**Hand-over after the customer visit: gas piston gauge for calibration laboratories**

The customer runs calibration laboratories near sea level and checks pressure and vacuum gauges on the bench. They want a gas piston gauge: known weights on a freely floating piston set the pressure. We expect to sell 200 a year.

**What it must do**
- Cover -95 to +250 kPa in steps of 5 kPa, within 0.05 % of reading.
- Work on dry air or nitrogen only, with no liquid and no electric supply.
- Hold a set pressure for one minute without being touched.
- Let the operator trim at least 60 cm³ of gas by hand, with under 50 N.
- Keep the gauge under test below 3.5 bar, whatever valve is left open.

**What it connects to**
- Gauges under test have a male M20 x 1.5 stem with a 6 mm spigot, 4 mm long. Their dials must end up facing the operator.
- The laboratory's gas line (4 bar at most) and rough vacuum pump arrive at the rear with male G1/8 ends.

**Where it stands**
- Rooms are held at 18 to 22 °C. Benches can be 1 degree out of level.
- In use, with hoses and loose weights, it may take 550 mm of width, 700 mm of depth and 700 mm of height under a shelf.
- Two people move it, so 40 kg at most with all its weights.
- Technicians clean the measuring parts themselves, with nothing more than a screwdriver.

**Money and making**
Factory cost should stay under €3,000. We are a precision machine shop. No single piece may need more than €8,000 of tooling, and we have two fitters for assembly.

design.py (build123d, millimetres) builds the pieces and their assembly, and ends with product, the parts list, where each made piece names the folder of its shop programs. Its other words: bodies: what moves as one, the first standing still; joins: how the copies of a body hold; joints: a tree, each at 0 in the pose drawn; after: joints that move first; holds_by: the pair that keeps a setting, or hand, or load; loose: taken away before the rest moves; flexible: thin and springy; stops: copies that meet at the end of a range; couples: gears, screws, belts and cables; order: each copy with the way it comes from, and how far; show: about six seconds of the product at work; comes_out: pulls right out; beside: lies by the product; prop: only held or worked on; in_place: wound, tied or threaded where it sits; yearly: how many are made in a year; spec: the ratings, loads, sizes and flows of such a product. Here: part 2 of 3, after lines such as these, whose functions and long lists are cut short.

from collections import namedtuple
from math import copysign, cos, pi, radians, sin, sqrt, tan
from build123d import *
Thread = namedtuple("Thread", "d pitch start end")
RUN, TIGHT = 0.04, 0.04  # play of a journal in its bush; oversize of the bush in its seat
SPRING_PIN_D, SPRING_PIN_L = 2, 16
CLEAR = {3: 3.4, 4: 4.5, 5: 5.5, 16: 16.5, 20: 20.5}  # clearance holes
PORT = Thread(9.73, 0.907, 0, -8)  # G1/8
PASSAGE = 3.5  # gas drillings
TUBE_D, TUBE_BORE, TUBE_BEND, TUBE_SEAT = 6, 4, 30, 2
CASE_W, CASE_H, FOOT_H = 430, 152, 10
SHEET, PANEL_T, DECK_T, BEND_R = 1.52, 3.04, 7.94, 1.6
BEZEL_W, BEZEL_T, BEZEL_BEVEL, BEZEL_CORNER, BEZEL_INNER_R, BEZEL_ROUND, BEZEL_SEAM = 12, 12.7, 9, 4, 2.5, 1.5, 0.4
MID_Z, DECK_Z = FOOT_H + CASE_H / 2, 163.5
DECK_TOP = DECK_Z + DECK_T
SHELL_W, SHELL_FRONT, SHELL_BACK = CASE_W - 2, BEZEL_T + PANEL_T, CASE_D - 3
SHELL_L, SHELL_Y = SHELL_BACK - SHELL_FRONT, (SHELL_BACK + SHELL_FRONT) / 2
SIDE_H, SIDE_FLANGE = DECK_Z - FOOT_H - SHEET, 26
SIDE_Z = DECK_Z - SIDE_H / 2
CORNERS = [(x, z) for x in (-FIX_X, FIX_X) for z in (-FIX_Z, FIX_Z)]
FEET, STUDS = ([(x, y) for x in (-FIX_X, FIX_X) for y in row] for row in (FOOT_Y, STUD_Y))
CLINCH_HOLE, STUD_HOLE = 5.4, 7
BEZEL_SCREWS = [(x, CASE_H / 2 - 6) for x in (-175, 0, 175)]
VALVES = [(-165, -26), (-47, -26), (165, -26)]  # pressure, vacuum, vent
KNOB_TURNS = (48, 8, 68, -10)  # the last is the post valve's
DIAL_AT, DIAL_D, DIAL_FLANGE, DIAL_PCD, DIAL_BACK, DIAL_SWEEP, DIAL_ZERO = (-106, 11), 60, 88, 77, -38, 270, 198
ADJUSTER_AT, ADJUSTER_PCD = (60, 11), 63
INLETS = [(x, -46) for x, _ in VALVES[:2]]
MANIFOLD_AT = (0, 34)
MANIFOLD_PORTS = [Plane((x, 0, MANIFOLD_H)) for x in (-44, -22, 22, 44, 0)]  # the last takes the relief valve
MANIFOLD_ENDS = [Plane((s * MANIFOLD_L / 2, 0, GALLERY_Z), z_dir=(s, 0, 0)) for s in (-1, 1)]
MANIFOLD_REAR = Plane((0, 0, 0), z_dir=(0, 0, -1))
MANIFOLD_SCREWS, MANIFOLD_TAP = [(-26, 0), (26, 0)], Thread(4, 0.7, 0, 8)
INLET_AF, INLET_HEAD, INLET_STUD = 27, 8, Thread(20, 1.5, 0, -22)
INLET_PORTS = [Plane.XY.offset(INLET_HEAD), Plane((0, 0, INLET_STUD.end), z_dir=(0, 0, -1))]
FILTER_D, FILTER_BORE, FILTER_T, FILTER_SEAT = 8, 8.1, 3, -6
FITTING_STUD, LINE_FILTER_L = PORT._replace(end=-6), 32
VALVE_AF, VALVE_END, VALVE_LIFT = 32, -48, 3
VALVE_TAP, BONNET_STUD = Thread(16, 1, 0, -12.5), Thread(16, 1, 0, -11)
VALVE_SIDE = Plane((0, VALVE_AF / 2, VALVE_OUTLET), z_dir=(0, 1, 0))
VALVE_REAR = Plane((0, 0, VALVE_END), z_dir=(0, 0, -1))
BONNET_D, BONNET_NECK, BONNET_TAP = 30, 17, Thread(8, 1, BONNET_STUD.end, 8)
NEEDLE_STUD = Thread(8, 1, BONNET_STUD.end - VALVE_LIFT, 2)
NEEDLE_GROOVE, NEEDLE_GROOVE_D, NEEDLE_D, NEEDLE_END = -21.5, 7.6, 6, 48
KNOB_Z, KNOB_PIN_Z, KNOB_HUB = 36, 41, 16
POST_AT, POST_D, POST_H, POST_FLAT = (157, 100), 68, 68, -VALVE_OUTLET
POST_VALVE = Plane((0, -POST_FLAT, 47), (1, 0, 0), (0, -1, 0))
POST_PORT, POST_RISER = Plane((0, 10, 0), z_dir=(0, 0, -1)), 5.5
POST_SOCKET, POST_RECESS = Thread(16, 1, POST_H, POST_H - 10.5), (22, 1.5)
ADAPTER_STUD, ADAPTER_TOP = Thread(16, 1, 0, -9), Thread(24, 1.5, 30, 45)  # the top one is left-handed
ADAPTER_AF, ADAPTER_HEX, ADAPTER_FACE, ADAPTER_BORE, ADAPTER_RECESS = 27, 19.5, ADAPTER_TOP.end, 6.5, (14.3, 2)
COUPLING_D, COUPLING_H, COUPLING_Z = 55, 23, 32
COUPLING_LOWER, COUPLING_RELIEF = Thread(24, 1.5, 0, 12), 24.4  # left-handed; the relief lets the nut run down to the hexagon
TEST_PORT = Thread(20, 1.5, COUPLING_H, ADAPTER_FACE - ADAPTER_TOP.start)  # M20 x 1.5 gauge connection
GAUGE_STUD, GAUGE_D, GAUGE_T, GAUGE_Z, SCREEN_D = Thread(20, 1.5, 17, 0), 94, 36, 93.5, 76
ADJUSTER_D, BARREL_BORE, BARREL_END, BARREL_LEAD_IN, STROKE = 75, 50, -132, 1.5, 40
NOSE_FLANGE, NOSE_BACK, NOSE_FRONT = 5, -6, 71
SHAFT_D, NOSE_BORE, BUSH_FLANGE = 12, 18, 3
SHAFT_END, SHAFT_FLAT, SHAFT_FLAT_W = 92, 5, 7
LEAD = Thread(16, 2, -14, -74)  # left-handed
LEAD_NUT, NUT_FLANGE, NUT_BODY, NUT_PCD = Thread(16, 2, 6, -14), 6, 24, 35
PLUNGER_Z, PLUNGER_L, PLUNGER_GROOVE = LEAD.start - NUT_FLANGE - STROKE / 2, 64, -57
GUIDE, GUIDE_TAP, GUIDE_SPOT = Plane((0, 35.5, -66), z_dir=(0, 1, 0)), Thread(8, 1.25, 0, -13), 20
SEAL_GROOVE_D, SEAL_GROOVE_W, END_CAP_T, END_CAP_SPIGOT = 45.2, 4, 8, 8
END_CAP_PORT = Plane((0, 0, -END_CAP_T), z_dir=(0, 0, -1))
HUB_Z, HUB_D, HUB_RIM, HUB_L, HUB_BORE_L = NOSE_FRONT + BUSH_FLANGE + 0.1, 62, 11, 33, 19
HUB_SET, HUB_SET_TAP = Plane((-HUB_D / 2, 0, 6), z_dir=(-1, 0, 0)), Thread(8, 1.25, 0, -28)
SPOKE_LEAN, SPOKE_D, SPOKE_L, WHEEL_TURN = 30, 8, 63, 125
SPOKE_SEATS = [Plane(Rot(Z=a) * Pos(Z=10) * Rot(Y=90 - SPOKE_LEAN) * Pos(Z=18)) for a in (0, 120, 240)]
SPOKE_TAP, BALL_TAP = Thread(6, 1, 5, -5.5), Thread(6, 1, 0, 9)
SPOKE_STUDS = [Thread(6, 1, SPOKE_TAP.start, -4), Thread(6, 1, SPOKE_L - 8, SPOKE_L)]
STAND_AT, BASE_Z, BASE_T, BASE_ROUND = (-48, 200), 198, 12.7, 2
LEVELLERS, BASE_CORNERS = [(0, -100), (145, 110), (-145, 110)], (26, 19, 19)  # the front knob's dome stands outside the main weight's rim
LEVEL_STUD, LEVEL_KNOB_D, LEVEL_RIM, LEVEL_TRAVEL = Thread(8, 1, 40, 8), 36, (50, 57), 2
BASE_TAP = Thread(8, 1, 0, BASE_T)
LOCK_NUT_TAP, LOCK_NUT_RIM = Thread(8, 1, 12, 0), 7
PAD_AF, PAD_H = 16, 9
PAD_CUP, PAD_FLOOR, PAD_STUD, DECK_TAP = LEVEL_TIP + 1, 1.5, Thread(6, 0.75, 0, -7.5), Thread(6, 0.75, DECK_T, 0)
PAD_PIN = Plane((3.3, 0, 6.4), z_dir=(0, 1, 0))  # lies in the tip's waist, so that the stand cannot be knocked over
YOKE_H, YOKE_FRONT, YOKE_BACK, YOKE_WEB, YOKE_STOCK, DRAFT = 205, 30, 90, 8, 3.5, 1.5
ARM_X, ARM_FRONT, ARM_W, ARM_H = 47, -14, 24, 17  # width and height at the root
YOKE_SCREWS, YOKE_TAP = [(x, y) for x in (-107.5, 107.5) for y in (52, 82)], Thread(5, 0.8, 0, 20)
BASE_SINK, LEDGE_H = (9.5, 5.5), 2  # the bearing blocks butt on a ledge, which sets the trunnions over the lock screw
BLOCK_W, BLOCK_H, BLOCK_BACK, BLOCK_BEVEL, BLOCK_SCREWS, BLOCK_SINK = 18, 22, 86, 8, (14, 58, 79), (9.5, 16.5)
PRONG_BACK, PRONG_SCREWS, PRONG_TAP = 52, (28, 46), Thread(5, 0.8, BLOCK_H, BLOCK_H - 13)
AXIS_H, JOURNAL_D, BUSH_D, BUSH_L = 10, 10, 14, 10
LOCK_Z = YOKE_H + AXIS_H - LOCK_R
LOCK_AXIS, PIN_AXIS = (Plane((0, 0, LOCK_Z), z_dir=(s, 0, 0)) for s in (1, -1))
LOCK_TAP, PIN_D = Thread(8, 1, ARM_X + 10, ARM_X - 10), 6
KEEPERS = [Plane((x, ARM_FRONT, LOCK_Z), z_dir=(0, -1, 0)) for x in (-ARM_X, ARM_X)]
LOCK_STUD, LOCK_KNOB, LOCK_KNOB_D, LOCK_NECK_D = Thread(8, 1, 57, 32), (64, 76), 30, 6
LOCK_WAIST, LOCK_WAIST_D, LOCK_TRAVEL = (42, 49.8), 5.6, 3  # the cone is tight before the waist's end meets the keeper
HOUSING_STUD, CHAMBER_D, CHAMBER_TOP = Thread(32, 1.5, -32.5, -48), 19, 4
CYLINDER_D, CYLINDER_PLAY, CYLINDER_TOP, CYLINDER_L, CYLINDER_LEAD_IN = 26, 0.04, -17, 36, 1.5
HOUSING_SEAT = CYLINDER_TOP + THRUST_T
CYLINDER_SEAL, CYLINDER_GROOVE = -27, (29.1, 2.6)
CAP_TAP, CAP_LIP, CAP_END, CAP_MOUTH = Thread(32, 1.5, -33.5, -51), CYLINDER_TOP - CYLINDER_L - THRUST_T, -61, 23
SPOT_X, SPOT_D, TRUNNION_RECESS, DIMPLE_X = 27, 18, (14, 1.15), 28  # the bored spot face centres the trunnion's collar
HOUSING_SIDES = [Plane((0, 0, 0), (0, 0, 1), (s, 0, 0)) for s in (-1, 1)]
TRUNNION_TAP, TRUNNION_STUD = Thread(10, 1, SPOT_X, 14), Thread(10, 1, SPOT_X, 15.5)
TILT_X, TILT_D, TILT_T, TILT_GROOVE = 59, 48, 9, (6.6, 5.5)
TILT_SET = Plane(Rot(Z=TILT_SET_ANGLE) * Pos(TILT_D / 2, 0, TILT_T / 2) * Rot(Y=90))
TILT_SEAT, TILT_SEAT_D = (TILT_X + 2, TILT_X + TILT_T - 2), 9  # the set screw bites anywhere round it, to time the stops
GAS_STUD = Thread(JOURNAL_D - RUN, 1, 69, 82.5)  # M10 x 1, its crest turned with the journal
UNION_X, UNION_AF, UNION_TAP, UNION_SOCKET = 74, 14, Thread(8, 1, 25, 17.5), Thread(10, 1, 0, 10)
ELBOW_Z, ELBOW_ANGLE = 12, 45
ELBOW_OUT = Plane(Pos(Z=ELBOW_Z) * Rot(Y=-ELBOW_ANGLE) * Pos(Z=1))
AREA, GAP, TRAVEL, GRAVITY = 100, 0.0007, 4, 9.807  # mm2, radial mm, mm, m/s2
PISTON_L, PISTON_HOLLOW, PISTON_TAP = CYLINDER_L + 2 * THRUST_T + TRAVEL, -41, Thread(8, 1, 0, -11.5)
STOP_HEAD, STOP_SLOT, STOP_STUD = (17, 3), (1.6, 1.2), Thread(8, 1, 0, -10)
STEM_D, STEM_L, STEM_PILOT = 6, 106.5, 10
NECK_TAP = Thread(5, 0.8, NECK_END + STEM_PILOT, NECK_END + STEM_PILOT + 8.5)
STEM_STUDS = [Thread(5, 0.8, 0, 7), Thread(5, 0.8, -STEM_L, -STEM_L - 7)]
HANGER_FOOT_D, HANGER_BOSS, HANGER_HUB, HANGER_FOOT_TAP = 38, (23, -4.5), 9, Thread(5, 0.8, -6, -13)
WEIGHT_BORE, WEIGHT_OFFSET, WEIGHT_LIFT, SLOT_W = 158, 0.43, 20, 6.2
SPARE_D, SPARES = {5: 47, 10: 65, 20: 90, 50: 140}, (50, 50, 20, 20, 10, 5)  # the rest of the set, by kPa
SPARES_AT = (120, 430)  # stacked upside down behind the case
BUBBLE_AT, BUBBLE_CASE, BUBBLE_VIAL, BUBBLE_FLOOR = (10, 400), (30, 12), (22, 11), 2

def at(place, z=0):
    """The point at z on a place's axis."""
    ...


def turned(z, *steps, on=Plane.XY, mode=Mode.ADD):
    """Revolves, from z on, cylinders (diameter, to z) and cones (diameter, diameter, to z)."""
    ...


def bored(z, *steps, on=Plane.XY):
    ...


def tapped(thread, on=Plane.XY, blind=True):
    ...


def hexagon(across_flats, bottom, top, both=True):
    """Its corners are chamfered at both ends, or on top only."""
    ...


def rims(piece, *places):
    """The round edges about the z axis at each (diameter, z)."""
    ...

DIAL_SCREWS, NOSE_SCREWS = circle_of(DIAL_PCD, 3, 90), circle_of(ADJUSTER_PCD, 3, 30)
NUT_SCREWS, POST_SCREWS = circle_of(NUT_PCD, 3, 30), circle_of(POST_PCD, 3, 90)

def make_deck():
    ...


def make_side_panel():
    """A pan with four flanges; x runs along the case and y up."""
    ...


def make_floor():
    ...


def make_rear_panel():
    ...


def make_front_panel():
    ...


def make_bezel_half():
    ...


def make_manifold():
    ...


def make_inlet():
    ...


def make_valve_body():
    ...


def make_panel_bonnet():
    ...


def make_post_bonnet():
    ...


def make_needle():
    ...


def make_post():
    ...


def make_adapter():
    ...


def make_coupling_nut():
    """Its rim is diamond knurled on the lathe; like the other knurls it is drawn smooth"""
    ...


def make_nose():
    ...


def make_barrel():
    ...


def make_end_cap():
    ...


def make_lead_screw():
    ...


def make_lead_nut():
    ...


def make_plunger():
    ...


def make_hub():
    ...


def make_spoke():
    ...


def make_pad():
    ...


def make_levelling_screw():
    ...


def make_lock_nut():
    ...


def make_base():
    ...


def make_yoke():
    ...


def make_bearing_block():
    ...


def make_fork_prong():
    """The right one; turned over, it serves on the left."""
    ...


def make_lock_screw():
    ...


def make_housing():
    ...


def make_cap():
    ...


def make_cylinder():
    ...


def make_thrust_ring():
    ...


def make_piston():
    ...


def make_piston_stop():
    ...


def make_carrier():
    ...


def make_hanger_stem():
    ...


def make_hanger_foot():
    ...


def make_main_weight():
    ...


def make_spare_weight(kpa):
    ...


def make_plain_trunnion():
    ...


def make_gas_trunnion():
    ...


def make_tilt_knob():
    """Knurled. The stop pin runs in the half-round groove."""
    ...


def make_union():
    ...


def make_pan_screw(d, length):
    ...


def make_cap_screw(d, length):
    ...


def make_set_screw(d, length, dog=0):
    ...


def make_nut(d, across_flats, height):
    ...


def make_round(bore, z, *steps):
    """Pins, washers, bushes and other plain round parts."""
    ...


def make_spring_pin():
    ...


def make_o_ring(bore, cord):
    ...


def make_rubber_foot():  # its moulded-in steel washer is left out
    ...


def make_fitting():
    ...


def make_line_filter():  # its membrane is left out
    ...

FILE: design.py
def make_vent_filter():
    with BuildPart() as vent:
        turned(FITTING_STUD.end, (PORT.d, 0), (11, 8, 17))
        hexagon(13, 0, 4)
        bored(FITTING_STUD.end, (5, 15))
        with Locations((0, 0, 10)):
            Cylinder(1.5, 13, rotation=(90, 0, 0), mode=Mode.SUBTRACT)
    return vent.part


def make_relief_valve():  # shut; its poppet and spring are left out
    with BuildPart() as valve:
        turned(FITTING_STUD.end, (PORT.d, 0), (13, 28), (9, 34))
        hexagon(14, 0, 7)
        bored(FITTING_STUD.end, (TUBE_BORE, 6))
        with Locations((0, 0, 13)):
            Cylinder(2, 14, rotation=(90, 0, 0), mode=Mode.SUBTRACT)
    return valve.part


def make_level_case():
    with BuildPart() as case:
        turned(0, BUBBLE_CASE)
        chamfer(rims(case, BUBBLE_CASE), 1)
        bored(BUBBLE_FLOOR, (BUBBLE_VIAL[0], BUBBLE_CASE[1]))
    return case.part


def make_level_vial():
    with BuildPart() as vial:
        turned(BUBBLE_FLOOR, BUBBLE_VIAL)
        with Locations((0, 0, BUBBLE_VIAL[1])):  # the ring that the bubble is read by
            Torus(4, 0.25, mode=Mode.SUBTRACT)
    return vial.part


def make_elbow_stud():
    with BuildPart() as elbow:
        turned(-6, (UNION_TAP.d, 0), (5.5, 8))
        hexagon(10, 0, 4)
        Hole(PASSAGE / 2)
    return elbow.part


def make_elbow_body():
    with BuildPart() as elbow:
        turned(4, (7.5, ELBOW_Z))
        with Locations((0, 0, ELBOW_Z)):
            Sphere(4.5)
        turned(0, (7.5, 5), (11, 11), (11, 9, 12), on=ELBOW_OUT)  # with its tube nut
        bored(4, (5.55, 8), (PASSAGE, ELBOW_Z + 1))
        bored(-1.5, (PASSAGE - 0.5, TUBE_SEAT), (TUBE_D, 12), on=ELBOW_OUT)
    return elbow.part


def make_cross_knob():
    with BuildPart() as knob:
        with BuildSketch(Plane.XY.offset(10)) as cross:
            Circle(17)
            with PolarLocations(24.5, 4, 45):
                Circle(15, mode=Mode.SUBTRACT)
            fillet(cross.vertices(), 1.8)
        extrude(amount=10)
        fillet(knob.edges().group_by(Axis.Z)[-1], 1.2)
        turned(0, (KNOB_HUB, 10))
        bored(0, (NEEDLE_D, 13))
        with Locations((0, 0, KNOB_PIN_Z - KNOB_Z)):
            Cylinder(SPRING_PIN_D / 2, 2 * KNOB_HUB, rotation=(90, 0, 0), mode=Mode.SUBTRACT)
    return knob.part


def make_ball():  # drawn in one with its brass insert
    with BuildPart() as ball:
        with Locations((0, 0, 10)):
            Sphere(12.5)
        split(bisect_by=Plane.XY)
        tapped(BALL_TAP, blind=False)
    return ball.part


def make_monitor_case():
    ring = (DIAL_D + 3, 8)
    with BuildPart() as case:
        turned(DIAL_BACK, (16, -24), (DIAL_D, 0), (DIAL_FLANGE, 2), ring)
        fillet(rims(case, ring), 2.5)
        fillet(rims(case, (DIAL_FLANGE, 2)), 1.2)
        bored(8, (DIAL_D - 5, 7), (DIAL_D - 3, 2))
        tapped(PORT, Plane((0, 0, DIAL_BACK), z_dir=(0, 0, -1)))
        with Locations(DIAL_SCREWS):
            Hole(CLEAR[4] / 2)
    return case.part


def make_monitor_dial():
    with BuildPart() as dial:
        turned(2, (DIAL_D - 3, 4))
        Hole(1)
        with BuildSketch(Plane.XY.offset(4)):
            for count, length in ((21, 2.5), (11, 4.5)):
                with PolarLocations(25 - length / 2, count, -45, DIAL_SWEEP, endpoint=True):
                    Rectangle(length, 0.7)
        extrude(amount=-0.6, mode=Mode.SUBTRACT)
        for x in (-4.5, 4.5):  # heads of the dial's screws
            turned(4, (4, 4.2), (4, 3, 4.4), on=Plane((x, -14)))
    return dial.part


def make_monitor_pointer():
    with BuildPart() as pointer:
        with BuildSketch(Plane.XY.offset(4.6)):
            Polygon((23, 0.3), (-5, 1.3), (-10, 3), (-10, -3), (-5, -1.3), (23, -0.3), align=None)
            Circle(3)
        extrude(amount=0.6)
        turned(2, (1.95, 4.6))
    return pointer.part


def make_gauge_stem():
    with BuildPart() as stem:
        turned(-4, (6, 0), (GAUGE_STUD.d, GAUGE_STUD.start), (22, GAUGE_Z - GAUGE_D / 2 + 5))
        hexagon(24, GAUGE_STUD.start, 29.5)
        bored(-4, (3, 20))
    return stem.part


def make_gauge_case():
    """z points out of the screen."""
    face = GAUGE_T / 2
    with BuildPart() as case:
        turned(-face, (GAUGE_D, face))
        fillet(case.edges().filter_by(GeomType.CIRCLE), 5)
        with BuildSketch(Plane.XY.offset(face)):  # finger recesses beside the lugs
            with PolarLocations(GAUGE_D / 2, 4):
                Rectangle(20, 34)
            Circle(GAUGE_D / 2 - 5.5, mode=Mode.SUBTRACT)
        extrude(amount=-4, mode=Mode.SUBTRACT)
        with BuildSketch():
            with PolarLocations(GAUGE_D / 2 - 2.5, 4):
                RectangleRounded(8, 7, 1.5)
        extrude(amount=face)
        turned(0, (7, GAUGE_D / 2 + 2), on=Plane(Rot(Z=60) * Pos(Z=8) * Rot(Y=90)))  # cap of the charging socket
        bored(face, (SCREEN_D, face - 3))
        bored(GAUGE_D, (22, GAUGE_D / 2 - 5), on=Plane.XZ)
    return case.part


def make_tube(start, end, corners, radius=TUBE_BEND):
    """A 6 x 4 tube from the fitting at one place to that at another, drawn about the first."""
    route = [Plane(start).to_local_coords(Vector(p)) for p in (at(start, TUBE_SEAT), *corners, at(end, TUBE_SEAT))]
    with BuildPart() as tube:
        with BuildLine():
            FilletPolyline(*route, radius=radius)
        with BuildSketch(Plane.XY.offset(TUBE_SEAT)):
            Circle(TUBE_D / 2)
            Circle(TUBE_BORE / 2, mode=Mode.SUBTRACT)
        sweep()
    return tube.part


# ---- Places in the product

FLIP = Rot(X=180)
FRONT, REAR = (Pos(0, y, MID_Z) * Rot(X=90) for y in (BEZEL_T, SHELL_BACK))
FLOOR, UNDER_DECK = Pos(0, SHELL_Y, FOOT_H), Pos(0, SHELL_Y, DECK_Z) * FLIP
DIAL, ADJUSTER, MANIFOLD = FRONT * Pos(DIAL_AT), FRONT * Pos(ADJUSTER_AT), REAR * Pos(MANIFOLD_AT)
INLET_PLACES = [REAR * Pos(x, z, -SHEET) * FLIP for x, z in INLETS]
PLUNGER, END_CAP, WHEEL = ADJUSTER * Pos(Z=PLUNGER_Z), ADJUSTER * Pos(Z=BARREL_END), ADJUSTER * Rot(Z=WHEEL_TURN)
HUB = WHEEL * Pos(Z=HUB_Z)
POST = Pos(*POST_AT, DECK_TOP)
ADAPTER = POST * Pos(Z=POST_H) * Rot(Z=30)
GAUGE = POST * Pos(Z=POST_H + ADAPTER_FACE + GAUGE_Z) * Rot(X=90)
PANEL_VALVES = [FRONT * Pos(place) for place in VALVES]
NEEDLES = [place * Rot(Z=turn) for place, turn in zip(PANEL_VALVES + [POST * POST_VALVE.location], KNOB_TURNS)]
PADS = [Pos(*STAND_AT, DECK_TOP) * Pos(place) * Rot(Z=90) for place in LEVELLERS]
BASE = Pos(*STAND_AT, BASE_Z)
YOKE = BASE * Pos(Z=BASE_T)
HEAD = YOKE * Pos(Z=YOKE_H + AXIS_H)
LEFT, RIGHT = (HEAD * side.location for side in HOUSING_SIDES)
ELBOW = LEFT * Pos(Z=UNION_X + UNION_TAP.start)
PISTON = HEAD * Pos(Z=HOUSING_SEAT)
STEM = PISTON * Pos(Z=NECK_TAP.start)
WEIGHT = STEM * Pos(Z=-STEM_L - HANGER_FOOT_TAP.start)

# Tube runs: the two ports, and how far from each the tube turns
VALVE_IN, VALVE_OUT = ([place * port.location for place in PANEL_VALVES] for port in (VALVE_REAR, VALVE_SIDE))
BRANCHES = [MANIFOLD * port.location for port in MANIFOLD_ENDS + MANIFOLD_PORTS]
RUNS = {
    "Supply tube-1": (VALVE_IN[0], INLET_PLACES[0] * INLET_PORTS[1].location, 80, 80),
    "Supply tube-2": (VALVE_IN[1], INLET_PLACES[1] * INLET_PORTS[1].location, 80, 80),
    "Pressure tube-1": (VALVE_OUT[0], BRANCHES[0], 62, 90),
    "Vent tube-1": (VALVE_IN[2], BRANCHES[1], 60, 90),
    "Monitor tube-1": (DIAL * Pos(Z=DIAL_BACK) * FLIP, BRANCHES[2], 50, 50),
    "Vacuum tube-1": (VALVE_OUT[1], BRANCHES[3], 62, 50),
    "Adjuster tube-1": (END_CAP * END_CAP_PORT.location, BRANCHES[4], 42, 45),
    "Post tube-1": (POST * POST_PORT.location, BRANCHES[5], 62, 45),
}
LINE_FILTER = MANIFOLD * MANIFOLD_REAR.location  # all gas to the piston passes it
HOSE_PORT = LINE_FILTER * Pos(Z=LINE_FILTER_L)
FITTINGS = [port for run in RUNS.values() for port in run[:2]] + [HOSE_PORT]
HOSE_START, HOSE_X, HOSE_TURN = ELBOW * ELBOW_OUT.location, -246, at(HOSE_PORT, 62)
HOSE_WAY = [at(HOSE_START, 62), (HOSE_X, STAND_AT[1], 265), (HOSE_X, STAND_AT[1], HOSE_TURN[2]), (HOSE_X, *HOSE_TURN[1:]), HOSE_TURN]
HOSE_BENDS = [200, 400, 60, 100, TUBE_BEND]


def laid_tube(name):
    start, end, first, last = RUNS[name]
    return start * make_tube(start, end, [at(start, first), at(end, last)])


if __name__ == "__main__":
    side, bezel, inlet, needle, knob = make_side_panel(), make_bezel_half(), make_inlet(), make_needle(), make_cross_knob()
    valve_body, bonnet, spoke, ball, fitting = make_valve_body(), make_panel_bonnet(), make_spoke(), make_ball(), make_fitting()
    pad, leveller, lock_nut, block, foot = make_pad(), make_levelling_screw(), make_lock_nut(), make_bearing_block(), make_rubber_foot()
    case_screw, clinch_nut = make_pan_screw(4, 8), make_round(4, -0.9, (CLINCH_HOLE, 0), (7.9, 2))
    flanged_bush = make_round(SHAFT_D, -9, (NOSE_BORE + TIGHT, 0), (24, BUSH_FLANGE))
    bush, spring_pin = make_round(JOURNAL_D, 0, (BUSH_D + TIGHT, BUSH_L)), make_spring_pin()
    spares, height = [], 0
    for kpa in SPARES:
        spare = make_spare_weight(kpa)
        height += spare.bounding_box().max.Z
        spares.append(Pos(*SPARES_AT, height) * FLIP * spare)

    assembly = Compound(children=[
        Pos(Z=DECK_Z) * make_deck(),  # Deck-1
        *[UNDER_DECK * Pos(p) * make_round(0, 0, (6.5, 1), (5, 12)) for p in STUDS],  # Weld stud
        *[UNDER_DECK * Pos(*p, SHEET) * make_round(5.3, 0, (10, 1)) for p in STUDS],  # Deck washer
        *[UNDER_DECK * Pos(*p, SHEET + 1) * make_nut(5, 8, 4.7) for p in STUDS],  # Deck nut
        *[Pos(s * SHELL_W / 2, SHELL_Y, SIDE_Z) * Rot(90, -s * 90, 0) * side for s in (-1, 1)],  # Side panel
        *[FRONT * Pos(*p, -PANEL_T - SHEET) * FLIP * clinch_nut for p in CORNERS],  # Clinch nut
        *[REAR * Pos(*p, SHEET) * clinch_nut for p in CORNERS],  # Clinch nut
        *[FLOOR * Pos(*p, 2 * SHEET) * clinch_nut for p in FEET],  # Clinch nut
        *[DIAL * Pos(*p, -PANEL_T) * FLIP * clinch_nut for p in DIAL_SCREWS],  # Clinch nut
        FRONT * make_front_panel(),  # Front panel-1
        REAR * make_rear_panel(),  # Rear panel-1
        FLOOR * make_floor(),  # Floor-1
        *[FLOOR * Pos(p) * foot for p in FEET],  # Rubber foot
        *[FRONT * Pos(p) * case_screw for p in CORNERS],  # Case screw
        *[REAR * Pos(*p, -SHEET) * FLIP * case_screw for p in CORNERS],  # Case screw
        *[DIAL * Pos(*p, 2) * case_screw for p in DIAL_SCREWS],  # Case screw
        *[MANIFOLD * Pos(*p, -SHEET) * FLIP * case_screw for p in MANIFOLD_SCREWS],  # Case screw
        *[FLOOR * Pos(*p, -2.8) * FLIP * make_pan_screw(4, 10) for p in FEET],  # Foot screw
        *[FRONT * Rot(Z=turn) * bezel for turn in (0, 180)],  # Bezel half
        *[FRONT * Pos(x, s * y, -PANEL_T) * FLIP * make_pan_screw(3, 8) for s in (1, -1) for x, y in BEZEL_SCREWS],  # Bezel screw

        DIAL * make_monitor_case(),  # Monitor case-1
        DIAL * make_monitor_dial(),  # Monitor dial-1
        DIAL * Rot(Z=DIAL_ZERO) * make_monitor_pointer(),  # Monitor pointer-1
        DIAL * make_round(0, 5.5, (DIAL_D - 3, 7)),  # Monitor window-1
        *[place * valve_body for place in PANEL_VALVES],  # Valve body
        *[place * bonnet for place in PANEL_VALVES],  # Panel bonnet
        *[place * needle for place in NEEDLES],  # Needle
        *[place * Pos(Z=NEEDLE_GROOVE) * make_o_ring(7.5, 1.5) for place in NEEDLES],  # Needle O-ring
        *[place * Pos(Z=KNOB_Z) * knob for place in NEEDLES],  # Cross knob
        *[place * Pos(Z=KNOB_PIN_Z) * Rot(X=90) * Pos(Z=SPRING_PIN_L / 2) * spring_pin for place in NEEDLES],  # Knob pin
        MANIFOLD * make_manifold(),  # Manifold-1
        BRANCHES[-1] * make_relief_valve(),  # Relief valve-1
        LINE_FILTER * make_line_filter(),  # Line filter-1
        VALVE_OUT[2] * make_vent_filter(),  # Vent filter-1
        *[place * inlet for place in INLET_PLACES],  # Inlet
        *[place * Pos(Z=FILTER_SEAT) * make_round(0, 0, (FILTER_D, FILTER_T)) for place in INLET_PLACES],  # Filter
        *[REAR * Pos(p) * make_nut(INLET_STUD.d, 30, 10) for p in INLETS],  # Inlet nut
        *[place * fitting for place in FITTINGS],  # Fitting
        laid_tube("Supply tube-1"),  # Supply tube-1
        laid_tube("Supply tube-2"),  # Supply tube-2
        laid_tube("Pressure tube-1"),  # Pressure tube-1
        laid_tube("Vent tube-1"),  # Vent tube-1
        laid_tube("Monitor tube-1"),  # Monitor tube-1
        laid_tube("Vacuum tube-1"),  # Vacuum tube-1
        laid_tube("Adjuster tube-1"),  # Adjuster tube-1
        laid_tube("Post tube-1"),  # Post tube-1
        HOSE_START * make_tube(HOSE_START, HOSE_PORT, HOSE_WAY, HOSE_BENDS),  # Head hose-1

        ADJUSTER * make_nose(),  # Nose-1
        *[ADJUSTER * p * flanged_bush for p in (Pos(Z=NOSE_FRONT), Pos(Z=NOSE_BACK) * FLIP)],  # Flanged bush
        *[ADJUSTER * Pos(*p, NOSE_FLANGE) * make_pan_screw(4, 16) for p in NOSE_SCREWS],  # Nose screw
        ADJUSTER * make_barrel(),  # Barrel-1
        ADJUSTER * GUIDE.offset(11).location * make_set_screw(8, 25, dog=4),  # Guide screw-1
        ADJUSTER * GUIDE.location * make_nut(8, 13, 6.8),  # Guide nut-1
        END_CAP * make_end_cap(),  # End cap-1
        WHEEL * make_lead_screw(),  # Lead screw-1
        PLUNGER * make_lead_nut(),  # Lead nut-1
        PLUNGER * make_plunger(),  # Plunger-1
        *[p * make_o_ring(44.5, 3) for p in (PLUNGER * Pos(Z=PLUNGER_GROOVE), END_CAP * Pos(Z=END_CAP_SPIGOT / 2))],  # Barrel O-ring
        *[PLUNGER * Pos(*p, NUT_FLANGE) * make_cap_screw(4, 16) for p in NUT_SCREWS],  # Adjuster screw
        *[END_CAP * Pos(*p, -END_CAP_T) * FLIP * make_cap_screw(4, 16) for p in NOSE_SCREWS],  # Adjuster screw
        HUB * make_hub(),  # Hub-1
        HUB * HUB_SET.offset(SHAFT_FLAT + 20 - HUB_D / 2).location * make_set_screw(8, 20, dog=4),  # Hub set screw-1
        *[HUB * seat.location * spoke for seat in SPOKE_SEATS],  # Spoke
        *[HUB * seat.offset(SPOKE_STUDS[1].start).location * ball for seat in SPOKE_SEATS],  # Ball knob

        POST * make_post(),  # Post-1
        *[POST * Pos(*p, -DECK_T) * FLIP * make_cap_screw(5, 16) for p in POST_SCREWS],  # Post screw
        POST * POST_VALVE.location * Rot(Z=30) * make_post_bonnet(),  # Post bonnet-1
        ADAPTER * Pos(Z=-POST_RECESS[1] / 2) * make_o_ring(18, 2),  # Adapter O-ring-1
        ADAPTER * make_adapter(),  # Adapter-1
        ADAPTER * Pos(Z=ADAPTER_FACE - ADAPTER_RECESS[1] / 2) * make_o_ring(9, 2.65),  # Port O-ring-1
        ADAPTER * Pos(Z=COUPLING_Z) * make_coupling_nut(),  # Coupling nut-1
        ADAPTER * Pos(Z=ADAPTER_FACE) * make_gauge_stem(),  # Test gauge stem-1
        GAUGE * make_gauge_case(),  # Test gauge case-1
        GAUGE * make_round(0, GAUGE_T / 2 - 3, (SCREEN_D, GAUGE_T / 2 - 1)),  # Test gauge screen-1

        *[place * pad for place in PADS],  # Pad
        *[place * PAD_PIN.offset(SPRING_PIN_L / 2).location * spring_pin for place in PADS],  # Pad pin
        *[place * Pos(Z=PAD_FLOOR) * leveller for place in PADS],  # Levelling screw
        *[BASE * Pos(*p, -LOCK_NUT_TAP.start) * lock_nut for p in LEVELLERS],  # Lock nut
        BASE * make_base(),  # Base-1
        YOKE * make_yoke(),  # Yoke-1
        *[BASE * Pos(*p, BASE_SINK[1]) * FLIP * make_cap_screw(5, 25) for p in YOKE_SCREWS],  # Stand screw
        *[YOKE * Pos(x, y, YOKE_H + BLOCK_SINK[1]) * make_cap_screw(5, 25) for x in (-ARM_X, ARM_X) for y in BLOCK_SCREWS],  # Stand screw
        *[YOKE * Pos(x, 0, YOKE_H) * block for x in (-ARM_X, ARM_X)],  # Bearing block
        *[YOKE * Pos(Z=YOKE_H + BLOCK_H + z) * Rot(Y=turn) * make_fork_prong() for z, turn in ((BASE_T, 180), (0, 0))],  # Fork prong
        *[YOKE * Pos(x, y, YOKE_H + BLOCK_H + BASE_T) * make_cap_screw(5, 25) for x in (-ARM_X, ARM_X) for y in PRONG_SCREWS],  # Stand screw
        *[s * Pos(Z=x) * bush for s in (LEFT, RIGHT) for x in (ARM_X - BUSH_L, ARM_X)],  # Trunnion bush
        YOKE * PIN_AXIS.offset(40).location * make_round(0, 0, (PIN_D, 24)),  # Stop pin-1
        YOKE * LOCK_AXIS.location * make_lock_screw(),  # Lock screw-1
        *[YOKE * keeper.offset(ARM_FRONT + PIN_D / 2 + 8).location * make_set_screw(4, 8) for keeper in KEEPERS],  # Keeper screw

        HEAD * make_housing(),  # Housing-1
        LEFT * Pos(Z=SPOT_X - TRUNNION_RECESS[1] / 2) * make_o_ring(11, 1.5),  # Trunnion O-ring-1
        LEFT * make_gas_trunnion(),  # Gas trunnion-1
        RIGHT * make_plain_trunnion(),  # Plain trunnion-1
        LEFT * Pos(Z=TILT_X) * make_tilt_knob(),  # Tilt knob-1
        LEFT * Pos(Z=TILT_X) * TILT_SET.offset(8 + (TILT_SEAT_D - TILT_D) / 2).location * make_set_screw(4, 8),  # Tilt set screw-1
        LEFT * Pos(Z=UNION_X) * Rot(Z=30) * make_union(),  # Union-1
        ELBOW * make_elbow_stud(),  # Elbow stud-1
        ELBOW * make_elbow_body(),  # Elbow body-1
        HEAD * Pos(Z=CYLINDER_SEAL) * make_o_ring(26, 2),  # Cylinder O-ring-1
        HEAD * Pos(Z=CYLINDER_TOP) * make_cylinder(),  # Cylinder-1
        *[HEAD * Pos(Z=z) * make_thrust_ring() for z in (CYLINDER_TOP, CAP_LIP)],  # Thrust ring
        HEAD * make_cap(),  # Cap-1
        PISTON * make_piston(),  # Piston-1
        PISTON * make_piston_stop(),  # Piston stop-1
        PISTON * Pos(Z=-PISTON_L) * make_carrier(),  # Carrier-1
        STEM * make_hanger_stem(),  # Hanger stem-1
        WEIGHT * make_hanger_foot(),  # Hanger foot-1
        WEIGHT * make_main_weight(),  # Main weight-1
        *spares[:2],  # Weight 50 kPa
        *spares[2:4],  # Weight 20 kPa
        spares[4],  # Weight 10 kPa-1
        spares[5],  # Weight 5 kPa-1
        Pos(BUBBLE_AT) * make_level_case(),  # Level case-1
        Pos(BUBBLE_AT) * make_level_vial(),  # Level vial-1
    ])


# ---- Product

def copies(name, first, last):
    return [f"{name}-{k}" for k in range(first, last + 1)]


def listed(male, thread, *planes):
    return [{"male": male, "d": thread.d, "pitch": thread.pitch, "from": at(on.location, thread.start), "to": at(on.location, thread.end)}
            for on in planes or [Plane.XY]]


def male(*threads):
    return [entry for thread in threads for entry in listed(True, thread)]


def female(thread, *planes):
    return listed(False, thread, *planes)


def put(what, way=None, travel=40):
    step = {"put": [what] if isinstance(what, str) else what}
    return step | {"from": list(way), "travel": travel} if way else step


def group(name, steps, way, travel=40):
    return [{"group": name, "steps": steps}, put("@" + name, way, travel)]


def seal(*names):
    return {"put": list(names), "in_place": "opened"}  # an O-ring is stretched or folded into its groove


def flow(valve, inlet, outlet):
    return {"of": "air", "bar": RATED_BAR, "in": inlet, "out": outlet, "open": {valve: OPEN}, "shut": {valve: 0}, "bore": 1}


def valve_steps(k, bonnet):
    stem = [put(f"Needle-{k}"), seal(f"Needle O-ring-{k}"), put(bonnet, FORE, 70), put(f"Cross knob-{k}", FORE),
            put(f"Knob pin-{k}", tuple(Plane(NEEDLES[k - 1]).y_dir), 20)]
    return group(f"valve stem {k}", stem, FORE, 50)


def side_nuts(k):
    """The clinch nuts in a side panel's front, rear and bottom flange."""
    return [copies("Clinch nut", before + count * (k - 1) + 1, before + count * k) for before, count in ((0, 2), (4, 2), (8, 3))]


def side_steps(k):
    nuts = [put(names, way, 8) for names, way in zip(side_nuts(k), (AFT, FORE, UP))]
    return group(f"side {k}", [put(f"Side panel-{k}"), *nuts], DOWN)


def block_steps(k, inner, outer):
    return group(f"block {k}", [put(f"Bearing block-{k}"), put(f"Trunnion bush-{2 * k - 1}", inner), put(f"Trunnion bush-{2 * k}", outer)], outer, 60)


UP, DOWN, FORE, AFT, WEST, EAST = (0, 0, 1), (0, 0, -1), (0, -1, 0), (0, 1, 0), (-1, 0, 0), (1, 0, 0)
SS303, SS304, SS420, ALU, BRASS = "stainless steel 303", "stainless steel 304", "stainless steel 420", "aluminium 6061-T6", "brass C360"
GREY, BRIGHT = "#c4c4c2 paint", "stainless steel"
MADE = {  # material, finish, threads
    "Deck": ("mild steel S235", GREY, female(DECK_TAP, *[Plane(Vector(STAND_AT) + p) for p in LEVELLERS])),
    "Side panel": ("steel DC01", GREY, []),
    "Floor": ("steel DC01", GREY, []),
    "Rear panel": ("steel DC01", GREY, []),
    "Front panel": ("aluminium 5052-H32", "#667487 paint", []),
    "Bezel half": (ALU, GREY, []),
    "Manifold": (BRASS, "brass", []),
    "Inlet": (BRASS, "brass", male(INLET_STUD)),
    "Valve body": (BRASS, "brass", female(VALVE_TAP._replace(start=-PANEL_T))),
    "Panel bonnet": (BRASS, "nickel", male(BONNET_STUD) + female(BONNET_TAP)),
    "Post bonnet": (BRASS, "nickel", male(BONNET_STUD) + female(BONNET_TAP)),
    "Needle": (SS420, BRIGHT, male(NEEDLE_STUD)),
    "Post": (SS303, BRIGHT, female(VALVE_TAP, POST_VALVE) + female(POST_SOCKET)),
    "Adapter": (SS303, BRIGHT, male(ADAPTER_STUD, ADAPTER_TOP)),
    "Coupling nut": (BRASS, "chrome", female(COUPLING_LOWER) + female(TEST_PORT)),
    "Nose": (ALU, "aluminium", []),
    "Barrel": (SS304, BRIGHT, []),
    "End cap": (SS303, BRIGHT, []),
    "Lead screw": (SS303, BRIGHT, male(LEAD)),
    "Lead nut": ("bronze CuSn12", "bronze", female(LEAD_NUT)),
    "Plunger": ("acetal (POM)", "white plastic", []),
    "Hub": (SS303, BRIGHT, female(SPOKE_TAP, *SPOKE_SEATS)),
    "Spoke": (SS420, BRIGHT, male(*SPOKE_STUDS)),
    "Pad": (SS303, BRIGHT, male(PAD_STUD)),
    "Levelling screw": (SS303, BRIGHT, male(LEVEL_STUD)),
    "Lock nut": (BRASS, "chrome", female(LOCK_NUT_TAP)),
    "Base": (ALU, GREY, female(BASE_TAP, *map(Plane, LEVELLERS))),
    "Yoke": ("aluminium A356", GREY, female(LOCK_TAP, LOCK_AXIS)),
    "Bearing block": (SS303, BRIGHT, []),
    "Fork prong": (ALU, "aluminium", []),
    "Lock screw": (SS303, BRIGHT, male(LOCK_STUD)),
    "Housing": (SS303, "polished stainless steel", male(HOUSING_STUD) + female(TRUNNION_TAP, *HOUSING_SIDES)),
    "Cap": (SS303, BRIGHT, female(CAP_TAP)),
    "Cylinder": ("tungsten carbide", "steel", []),
    "Thrust ring": ("acetal (POM)", "white plastic", []),
    "Piston": ("stainless steel 440C", BRIGHT, female(NECK_TAP) + female(PISTON_TAP)),
    "Piston stop": (ALU, "aluminium", male(STOP_STUD)),
    "Carrier": (ALU, "aluminium", []),
    "Hanger stem": (SS303, BRIGHT, male(*STEM_STUDS)),
    "Hanger foot": (SS303, BRIGHT, female(HANGER_FOOT_TAP)),
    "Main weight": (SS304, BRIGHT, []),
    **{f"Weight {kpa} kPa": (SS304, BRIGHT, []) for kpa in SPARE_D},
    "Gas trunnion": (SS303, BRIGHT, male(TRUNNION_STUD, GAS_STUD)),
    "Plain trunnion": (SS303, BRIGHT, male(TRUNNION_STUD)),
    "Tilt knob": (SS303, BRIGHT, []),
    "Union": (SS303, BRIGHT, female(UNION_TAP) + female(UNION_SOCKET)),
}
STANDARD = {
    "Deck washer": "ISO7089 M5", "Deck nut": "ISO4032 M5", "Clinch nut": "CLINCH M4", "Inlet nut": "ISO4035 M20x1.5",
    "Case screw": "ISO7045 M4x8", "Foot screw": "ISO7045 M4x10", "Nose screw": "ISO7045 M4x16", "Bezel screw": "ISO7045 M3x8",
    "Adjuster screw": "ISO4762 M4x16", "Post screw": "ISO4762 M5x16", "Stand screw": "ISO4762 M5x25", "Guide nut": "ISO4032 M8",
    "Keeper screw": "ISO4026 M4x8", "Tilt set screw": "ISO4026 M4x8", "Stop pin": "ISO2338 6x24",
}
O_RINGS = {"Needle": "7.5x1.5", "Barrel": "44.5x3", "Adapter": "18x2", "Port": "9x2.65", "Trunnion": "11x1.5", "Cylinder": "26x2"}
MONITOR = "panel pressure gauge 60, front flange, -1 to 9 bar, back entry G1/8 female"
TEST_GAUGE = "digital pressure gauge, -100 to 250 kPa, M20x1.5, with its own cell"
SWIVEL = "swivel elbow 45 degrees M8x1, 6 mm tube, with tube nut and seal, 10 bar"
BUBBLE = "circular spirit level 30 x 12, 5 arc minutes, ground base"
VALVE_NAMES = ["pressure valve", "vacuum valve", "vent valve", "post valve"]
BONNETS, SEATS = copies("Panel bonnet", 1, 3) + ["Post bonnet-1"], copies("Valve body", 1, 3) + ["Post-1"]
SPARE_COPIES = copies("Weight 50 kPa", 1, 2) + copies("Weight 20 kPa", 1, 2) + ["Weight 10 kPa-1", "Weight 5 kPa-1"]
LEVEL_COPIES = ["Level case-1", "Level vial-1"]
GAUGE_COPIES = ["Test gauge stem-1", "Test gauge case-1", "Test gauge screen-1"]
OPEN, UNLOCKED, WHEEL_END = 360 * VALVE_LIFT / NEEDLE_STUD.pitch, 360 * LOCK_TRAVEL / LOCK_STUD.pitch, 180 * STROKE / LEAD.pitch
RATED_BAR, RELIEF_BAR, UNCOUPLED = 2.5, 3, 360 * TEST_PORT.end / TEST_PORT.pitch
NUT_DOWN = round(360 * (DECK_TOP + PAD_H + LOCK_NUT_TAP.start - BASE_Z) / LEVEL_STUD.pitch)

product = {
    "name": "Gas piston pressure-vacuum gauge",
    "yearly": 200,
    "pieces": {
        **{name: {"folder": name.lower().replace(" ", "_"), "material": material, "finish": finish, "threads": threads}
           for name, (material, finish, threads) in MADE.items()},
        **{name: {"bought": size} for name, size in STANDARD.items()},
        **{f"{name} O-ring": {"bought": f"ORING {size}", "material": "rubber NBR"} for name, size in O_RINGS.items()},
        **{name[:-2]: {"bought": "nylon air tube 6 x 4", "material": "PA12", "finish": "white plastic", "flexible": True} for name in RUNS},
        **{name: {"bought": "slotted spring pin ISO 8752 2 x 16, heavy duty, 2.82 kN", "material": "spring steel", "finish": "steel", "grams": 0.24}
           for name in ("Knob pin", "Pad pin")},
        "Head hose": {"bought": "polyurethane air hose 6 x 4", "material": "TPU", "finish": "#dbe4f4 plastic", "flexible": True},
        "Weld stud": {"bought": "weld stud M5 x 12, ISO 13918 PT, steel 4.8, copper plated", "material": "mild steel S235",
                      "finish": "copper plated steel", "grams": 1.6, "threads": male(Thread(5, 0.8, 2, 12))},
        "Guide screw": {"bought": "dog point set screw ISO 4028 M8x25", "material": SS304, "finish": BRIGHT,
                        "threads": male(Thread(8, 1.25, 0, -21))},
        "Hub set screw": {"bought": "dog point set screw ISO 4028 M8x20", "material": SS304, "finish": BRIGHT,
                          "threads": male(Thread(8, 1.25, 0, -16))},
        "Rubber foot": {"bought": "rubber foot 20 x 10, screw hole M4, 9 kg", "material": "rubber", "finish": "black rubber", "grams": 3.4},
        "Fitting": {"bought": "push-in pneumatic fitting G1/8, 6 mm tube, straight, 10 bar", "material": "brass", "finish": "nickel",
                    "grams": 14, "threads": male(FITTING_STUD)},
        "Relief valve": {"bought": f"air relief valve G1/8, soft seat, set to {RELIEF_BAR} bar", "material": "brass", "finish": "brass",
                         "grams": 28, "threads": male(FITTING_STUD)},
        "Line filter": {"bought": "in-line membrane gas filter G1/8 male and female, 0.1 micron, -1 to 10 bar", "material": SS304, "finish": BRIGHT,
                        "grams": 45, "threads": male(FITTING_STUD) + female(PORT, Plane.XY.offset(LINE_FILTER_L))},
        "Vent filter": {"bought": "sintered bronze breather filter G1/8, 5 micron", "material": "brass", "finish": "bronze",
                        "grams": 9, "threads": male(FITTING_STUD)},
        "Level case": {"bought": BUBBLE, "material": "aluminium", "finish": "aluminium", "grams": 13},
        "Level vial": {"bought": BUBBLE, "material": "glass", "finish": "clear", "grams": 5},
        "Filter": {"bought": "porous sintered bronze filter disc 8 x 3, 5 micron", "material": "sintered bronze", "finish": "bronze", "grams": 1},
        "Flanged bush": {"bought": "flanged sintered bush 12 x 18 x 12, flange 24 x 3", "material": "sintered bronze",
                         "finish": "bronze", "grams": 15},
        "Trunnion bush": {"bought": "sintered bronze bush 10 x 14 x 10", "material": "sintered bronze", "finish": "bronze", "grams": 5},
        "Cross knob": {"bought": "cross knob 34, 6 mm bore, cross-drilled", "material": "bakelite", "finish": "black plastic", "grams": 8},
        "Ball knob": {"bought": "ball knob with brass insert DIN 319 E25, M6, black", "material": "phenolic plastic",
                      "finish": "polished black plastic", "grams": 13, "threads": female(BALL_TAP)},
        "Elbow stud": {"bought": SWIVEL, "material": "brass", "finish": "nickel", "grams": 5, "threads": male(Thread(8, 1, 0, -6))},
        "Elbow body": {"bought": SWIVEL, "material": "brass", "finish": "nickel", "grams": 8},
        "Monitor case": {"bought": MONITOR, "material": SS304, "finish": "nickel", "grams": 150,
                         "threads": female(PORT._replace(start=DIAL_BACK, end=DIAL_BACK + 8))},
        "Monitor dial": {"bought": MONITOR, "material": "aluminium", "finish": "white paint", "grams": 4},
        "Monitor pointer": {"bought": MONITOR, "material": "aluminium", "finish": "black paint", "grams": 0.3},
        "Monitor window": {"bought": MONITOR, "material": "glass", "finish": "clear", "grams": 10},
        # the gauge under test is the customer's
        "Test gauge stem": {"bought": TEST_GAUGE, "prop": True, "material": SS304, "finish": BRIGHT, "grams": 150, "threads": male(GAUGE_STUD)},
        "Test gauge case": {"bought": TEST_GAUGE, "prop": True, "material": "aluminium", "finish": "#d8d8da paint", "grams": 400},
        "Test gauge screen": {"bought": TEST_GAUGE, "prop": True, "material": "glass", "finish": "#9bbc9f plastic", "grams": 25},
    },
    "bodies": {
        "frame": ["Deck-1"],
        "head": ["Housing-1", "Trunnion O-ring-1", "Gas trunnion-1", "Plain trunnion-1", "Tilt knob-1", "Tilt set screw-1", "Union-1",
                 "Elbow stud-1", "Cylinder O-ring-1", "Cylinder-1", *copies("Thrust ring", 1, 2), "Cap-1"],
        "piston": ["Piston-1", "Piston stop-1", "Carrier-1", "Hanger stem-1", "Hanger foot-1"],
        "weight": ["Main weight-1"],
        "lock": ["Lock screw-1"],
        "handwheel": ["Lead screw-1", "Hub-1", "Hub set screw-1", *copies("Spoke", 1, 3), *copies("Ball knob", 1, 3)],
        "plunger": ["Plunger-1", "Lead nut-1", "Barrel O-ring-1", *copies("Adjuster screw", 1, 3)],
        "pointer": ["Monitor pointer-1"],
        "coupling": ["Coupling nut-1"],
        "test gauge": GAUGE_COPIES,
        **{name: [f"{piece}-{k}" for piece in ("Needle", "Needle O-ring", "Cross knob", "Knob pin")] for k, name in enumerate(VALVE_NAMES, 1)},
        **{f"leveller {k}": [f"Levelling screw-{k}"] for k in (1, 2, 3)},
        **{f"lock nut {k}": [f"Lock nut-{k}"] for k in (1, 2, 3)},
    },

    "joins": [
        *[[name, "Deck-1", "weld"] for name in copies("Weld stud", 1, 4)],  # capacitor discharge
        *[[name, f"Side panel-{k}", "press"] for k in (1, 2) for names in side_nuts(k) for name in names],  # clinched
        *[[name, "Front panel-1", "press"] for name in copies("Clinch nut", 15, 17)],  # clinched
        *[[f"Knob pin-{k}", f"Needle-{k}", "press"] for k in (1, 2, 3, 4)],
        *[[f"Pad pin-{k}", f"Pad-{k}", "press"] for k in (1, 2, 3)],
        *[[f"Filter-{k}", f"Inlet-{k}", "glue"] for k in (1, 2)],  # epoxy paste round the rim of the brittle disc
        *[[f"Flanged bush-{k}", "Nose-1", "press"] for k in (1, 2)],
        *[[f"Trunnion bush-{k + 1}", f"Bearing block-{k // 2 + 1}", "press"] for k in range(4)],
        *[[name, f"Fitting-{2 * k + end}", "press"] for k, name in enumerate(RUNS) for end in (1, 2)],  # gripped by a collet
        ["Head hose-1", f"Fitting-{len(FITTINGS)}", "press"],  # gripped by a collet
        ["Head hose-1", "Elbow body-1", "press"],  # gripped by the elbow's tube nut
        ["Gas trunnion-1", "Housing-1", "glue"],  # anaerobic sealant in these three threads
        ["Plain trunnion-1", "Housing-1", "glue"],
        ["Union-1", "Gas trunnion-1", "glue"],
        *[[name, "Hub-1", "glue"] for name in copies("Spoke", 1, 3)],  # thread locker, in this line and the next five
        *[[f"Ball knob-{k}", f"Spoke-{k}", "glue"] for k in (1, 2, 3)],
        *[[name, "Deck-1", "glue"] for name in copies("Pad", 1, 3)],
        ["Keeper screw-2", "Yoke-1", "glue"],
        *[[bonnet, seat, "glue"] for bonnet, seat in zip(BONNETS, SEATS)],
        ["Hanger foot-1", "Hanger stem-1", "glue"],
        ["Piston stop-1", "Piston-1", "glue"],  # low-strength locker, which a screwdriver undoes for cleaning
        ["Carrier-1", "Piston-1", "glue"],  # retaining compound; the weights bear on the neck's shoulder
        ["Test gauge screen-1", "Test gauge case-1", "glue"],  # comes fixed in the bought gauge
        *[[upper, lower, "rests"] for lower, upper in zip(SPARE_COPIES, SPARE_COPIES[1:])],
    ],
    "joints": [
        {"name": "lock", "type": "screw", "on": "frame", "moves": "lock", "at": at(YOKE, LOCK_Z), "axis": EAST,
         "pitch": LOCK_STUD.pitch, "range": [0, UNLOCKED]},
        {"name": "invert", "type": "hinge", "on": "frame", "moves": "head", "at": at(HEAD), "axis": WEST, "range": [0, 180],
         "after": {"lock": UNLOCKED}, "holds_by": ["Lock screw-1", "Housing-1"]},
        {"name": "float", "type": "turn-slide", "on": "head", "moves": "piston", "at": at(PISTON), "axis": UP, "range": [0, TRAVEL],
         "after": {"unload": 0}, "holds_by": "load"},
        # the weight is lifted out of its recess and over the foot before it can leave along its slot; for pressure, weights nest on the carrier
        {"name": "unload", "type": "slide", "on": "piston", "moves": "weight", "at": at(WEIGHT), "axis": UP, "range": [0, WEIGHT_LIFT],
         "loose": True},
        {"name": "handwheel", "type": "hinge", "on": "frame", "moves": "handwheel", "at": at(ADJUSTER), "axis": AFT, "range": [-WHEEL_END, WHEEL_END]},
        {"name": "plunger", "type": "slide", "on": "frame", "moves": "plunger", "at": at(PLUNGER), "axis": AFT, "range": [-STROKE / 2, STROKE / 2]},
        # gas moves the pointer through the gauge's own tube and gears, which are not drawn
        {"name": "pointer", "type": "hinge", "on": "frame", "moves": "pointer", "at": at(DIAL), "axis": AFT,
         "range": [-0.1 * DIAL_SWEEP, 0.9 * DIAL_SWEEP], "holds_by": "load"},
        # in use the gauge is held still while the nut turns on both threads at once
        {"name": "coupling", "type": "screw", "on": "frame", "moves": "coupling", "at": at(ADAPTER), "axis": DOWN, "pitch": -ADAPTER_TOP.pitch,
         "range": [0, UNCOUPLED], "after": {"test gauge": UNCOUPLED}, "comes_out": True},
        {"name": "test gauge", "type": "screw", "on": "coupling", "moves": "test gauge", "at": at(ADAPTER), "axis": UP, "pitch": TEST_PORT.pitch,
         "range": [0, UNCOUPLED], "comes_out": True},
        *[{"name": name, "type": "screw", "on": "frame", "moves": name, "at": at(place), "axis": FORE, "pitch": NEEDLE_STUD.pitch,
           "range": [0, OPEN]} for name, place in zip(VALVE_NAMES, NEEDLES)],
        *[{"name": f"leveller {k}", "type": "screw", "on": "frame", "moves": f"leveller {k}", "at": at(place), "axis": UP, "pitch": LEVEL_STUD.pitch,
           "range": [0, 360 * LEVEL_TRAVEL], "after": {f"lock nut {k}": -360 * LEVEL_TRAVEL}} for k, place in enumerate(PADS, 1)],
        *[{"name": f"lock nut {k}", "type": "screw", "on": f"leveller {k}", "moves": f"lock nut {k}", "at": at(place), "axis": UP,
           "pitch": LEVEL_STUD.pitch, "range": [NUT_DOWN, 0]} for k, place in enumerate(PADS, 1)],
    ],
    "couples": [{"follows": "plunger", "drive": "handwheel", "ratio": LEAD.pitch / 360, "left": True, "between": ["Lead nut-1", "Lead screw-1"]}],
    "stops": [
        *[{"joint": "invert", "at": angle, "between": ["Tilt knob-1", "Stop pin-1"]} for angle in (0, 180)],
        {"joint": "lock", "at": 0, "between": ["Lock screw-1", "Housing-1"]},
        {"joint": "lock", "at": UNLOCKED, "between": ["Lock screw-1", "Keeper screw-2"]},
        {"joint": "float.slide", "at": 0, "between": ["Piston stop-1", "Thrust ring-1"]},
        {"joint": "float.slide", "at": TRAVEL, "between": ["Carrier-1", "Thrust ring-2"]},
        *[{"joint": f"lock nut {k}", "at": NUT_DOWN, "between": [f"Lock nut-{k}", f"Pad-{k}"]} for k in (1, 2, 3)],
        {"joint": "plunger", "at": -STROKE / 2, "between": ["Lead nut-1", "Lead screw-1"]},
        {"joint": "plunger", "at": STROKE / 2, "between": ["Plunger-1", "End cap-1"]},
        *[{"joint": name, "at": angle, "between": [f"Needle-{k + 1}", other[k]]}
          for k, name in enumerate(VALVE_NAMES) for angle, other in ((0, SEATS), (OPEN, BONNETS))],
    ],
    "order": [
        put("Deck-1"), put(copies("Weld stud", 1, 4), DOWN), put(copies("Pad", 1, 3), UP),
        put("Post-1", UP), put(copies("Post screw", 1, 3), DOWN), put("Fitting-15", DOWN),
        *side_steps(1), *side_steps(2),
        *[{"put": copies(name, first, first + 1), "path": [(0, 0, -15), (inward, 0, 0), (0, 0, -CASE_H)]}
          for name in ("Deck washer", "Deck nut") for first, inward in ((1, SIDE_FLANGE), (3, -SIDE_FLANGE))],
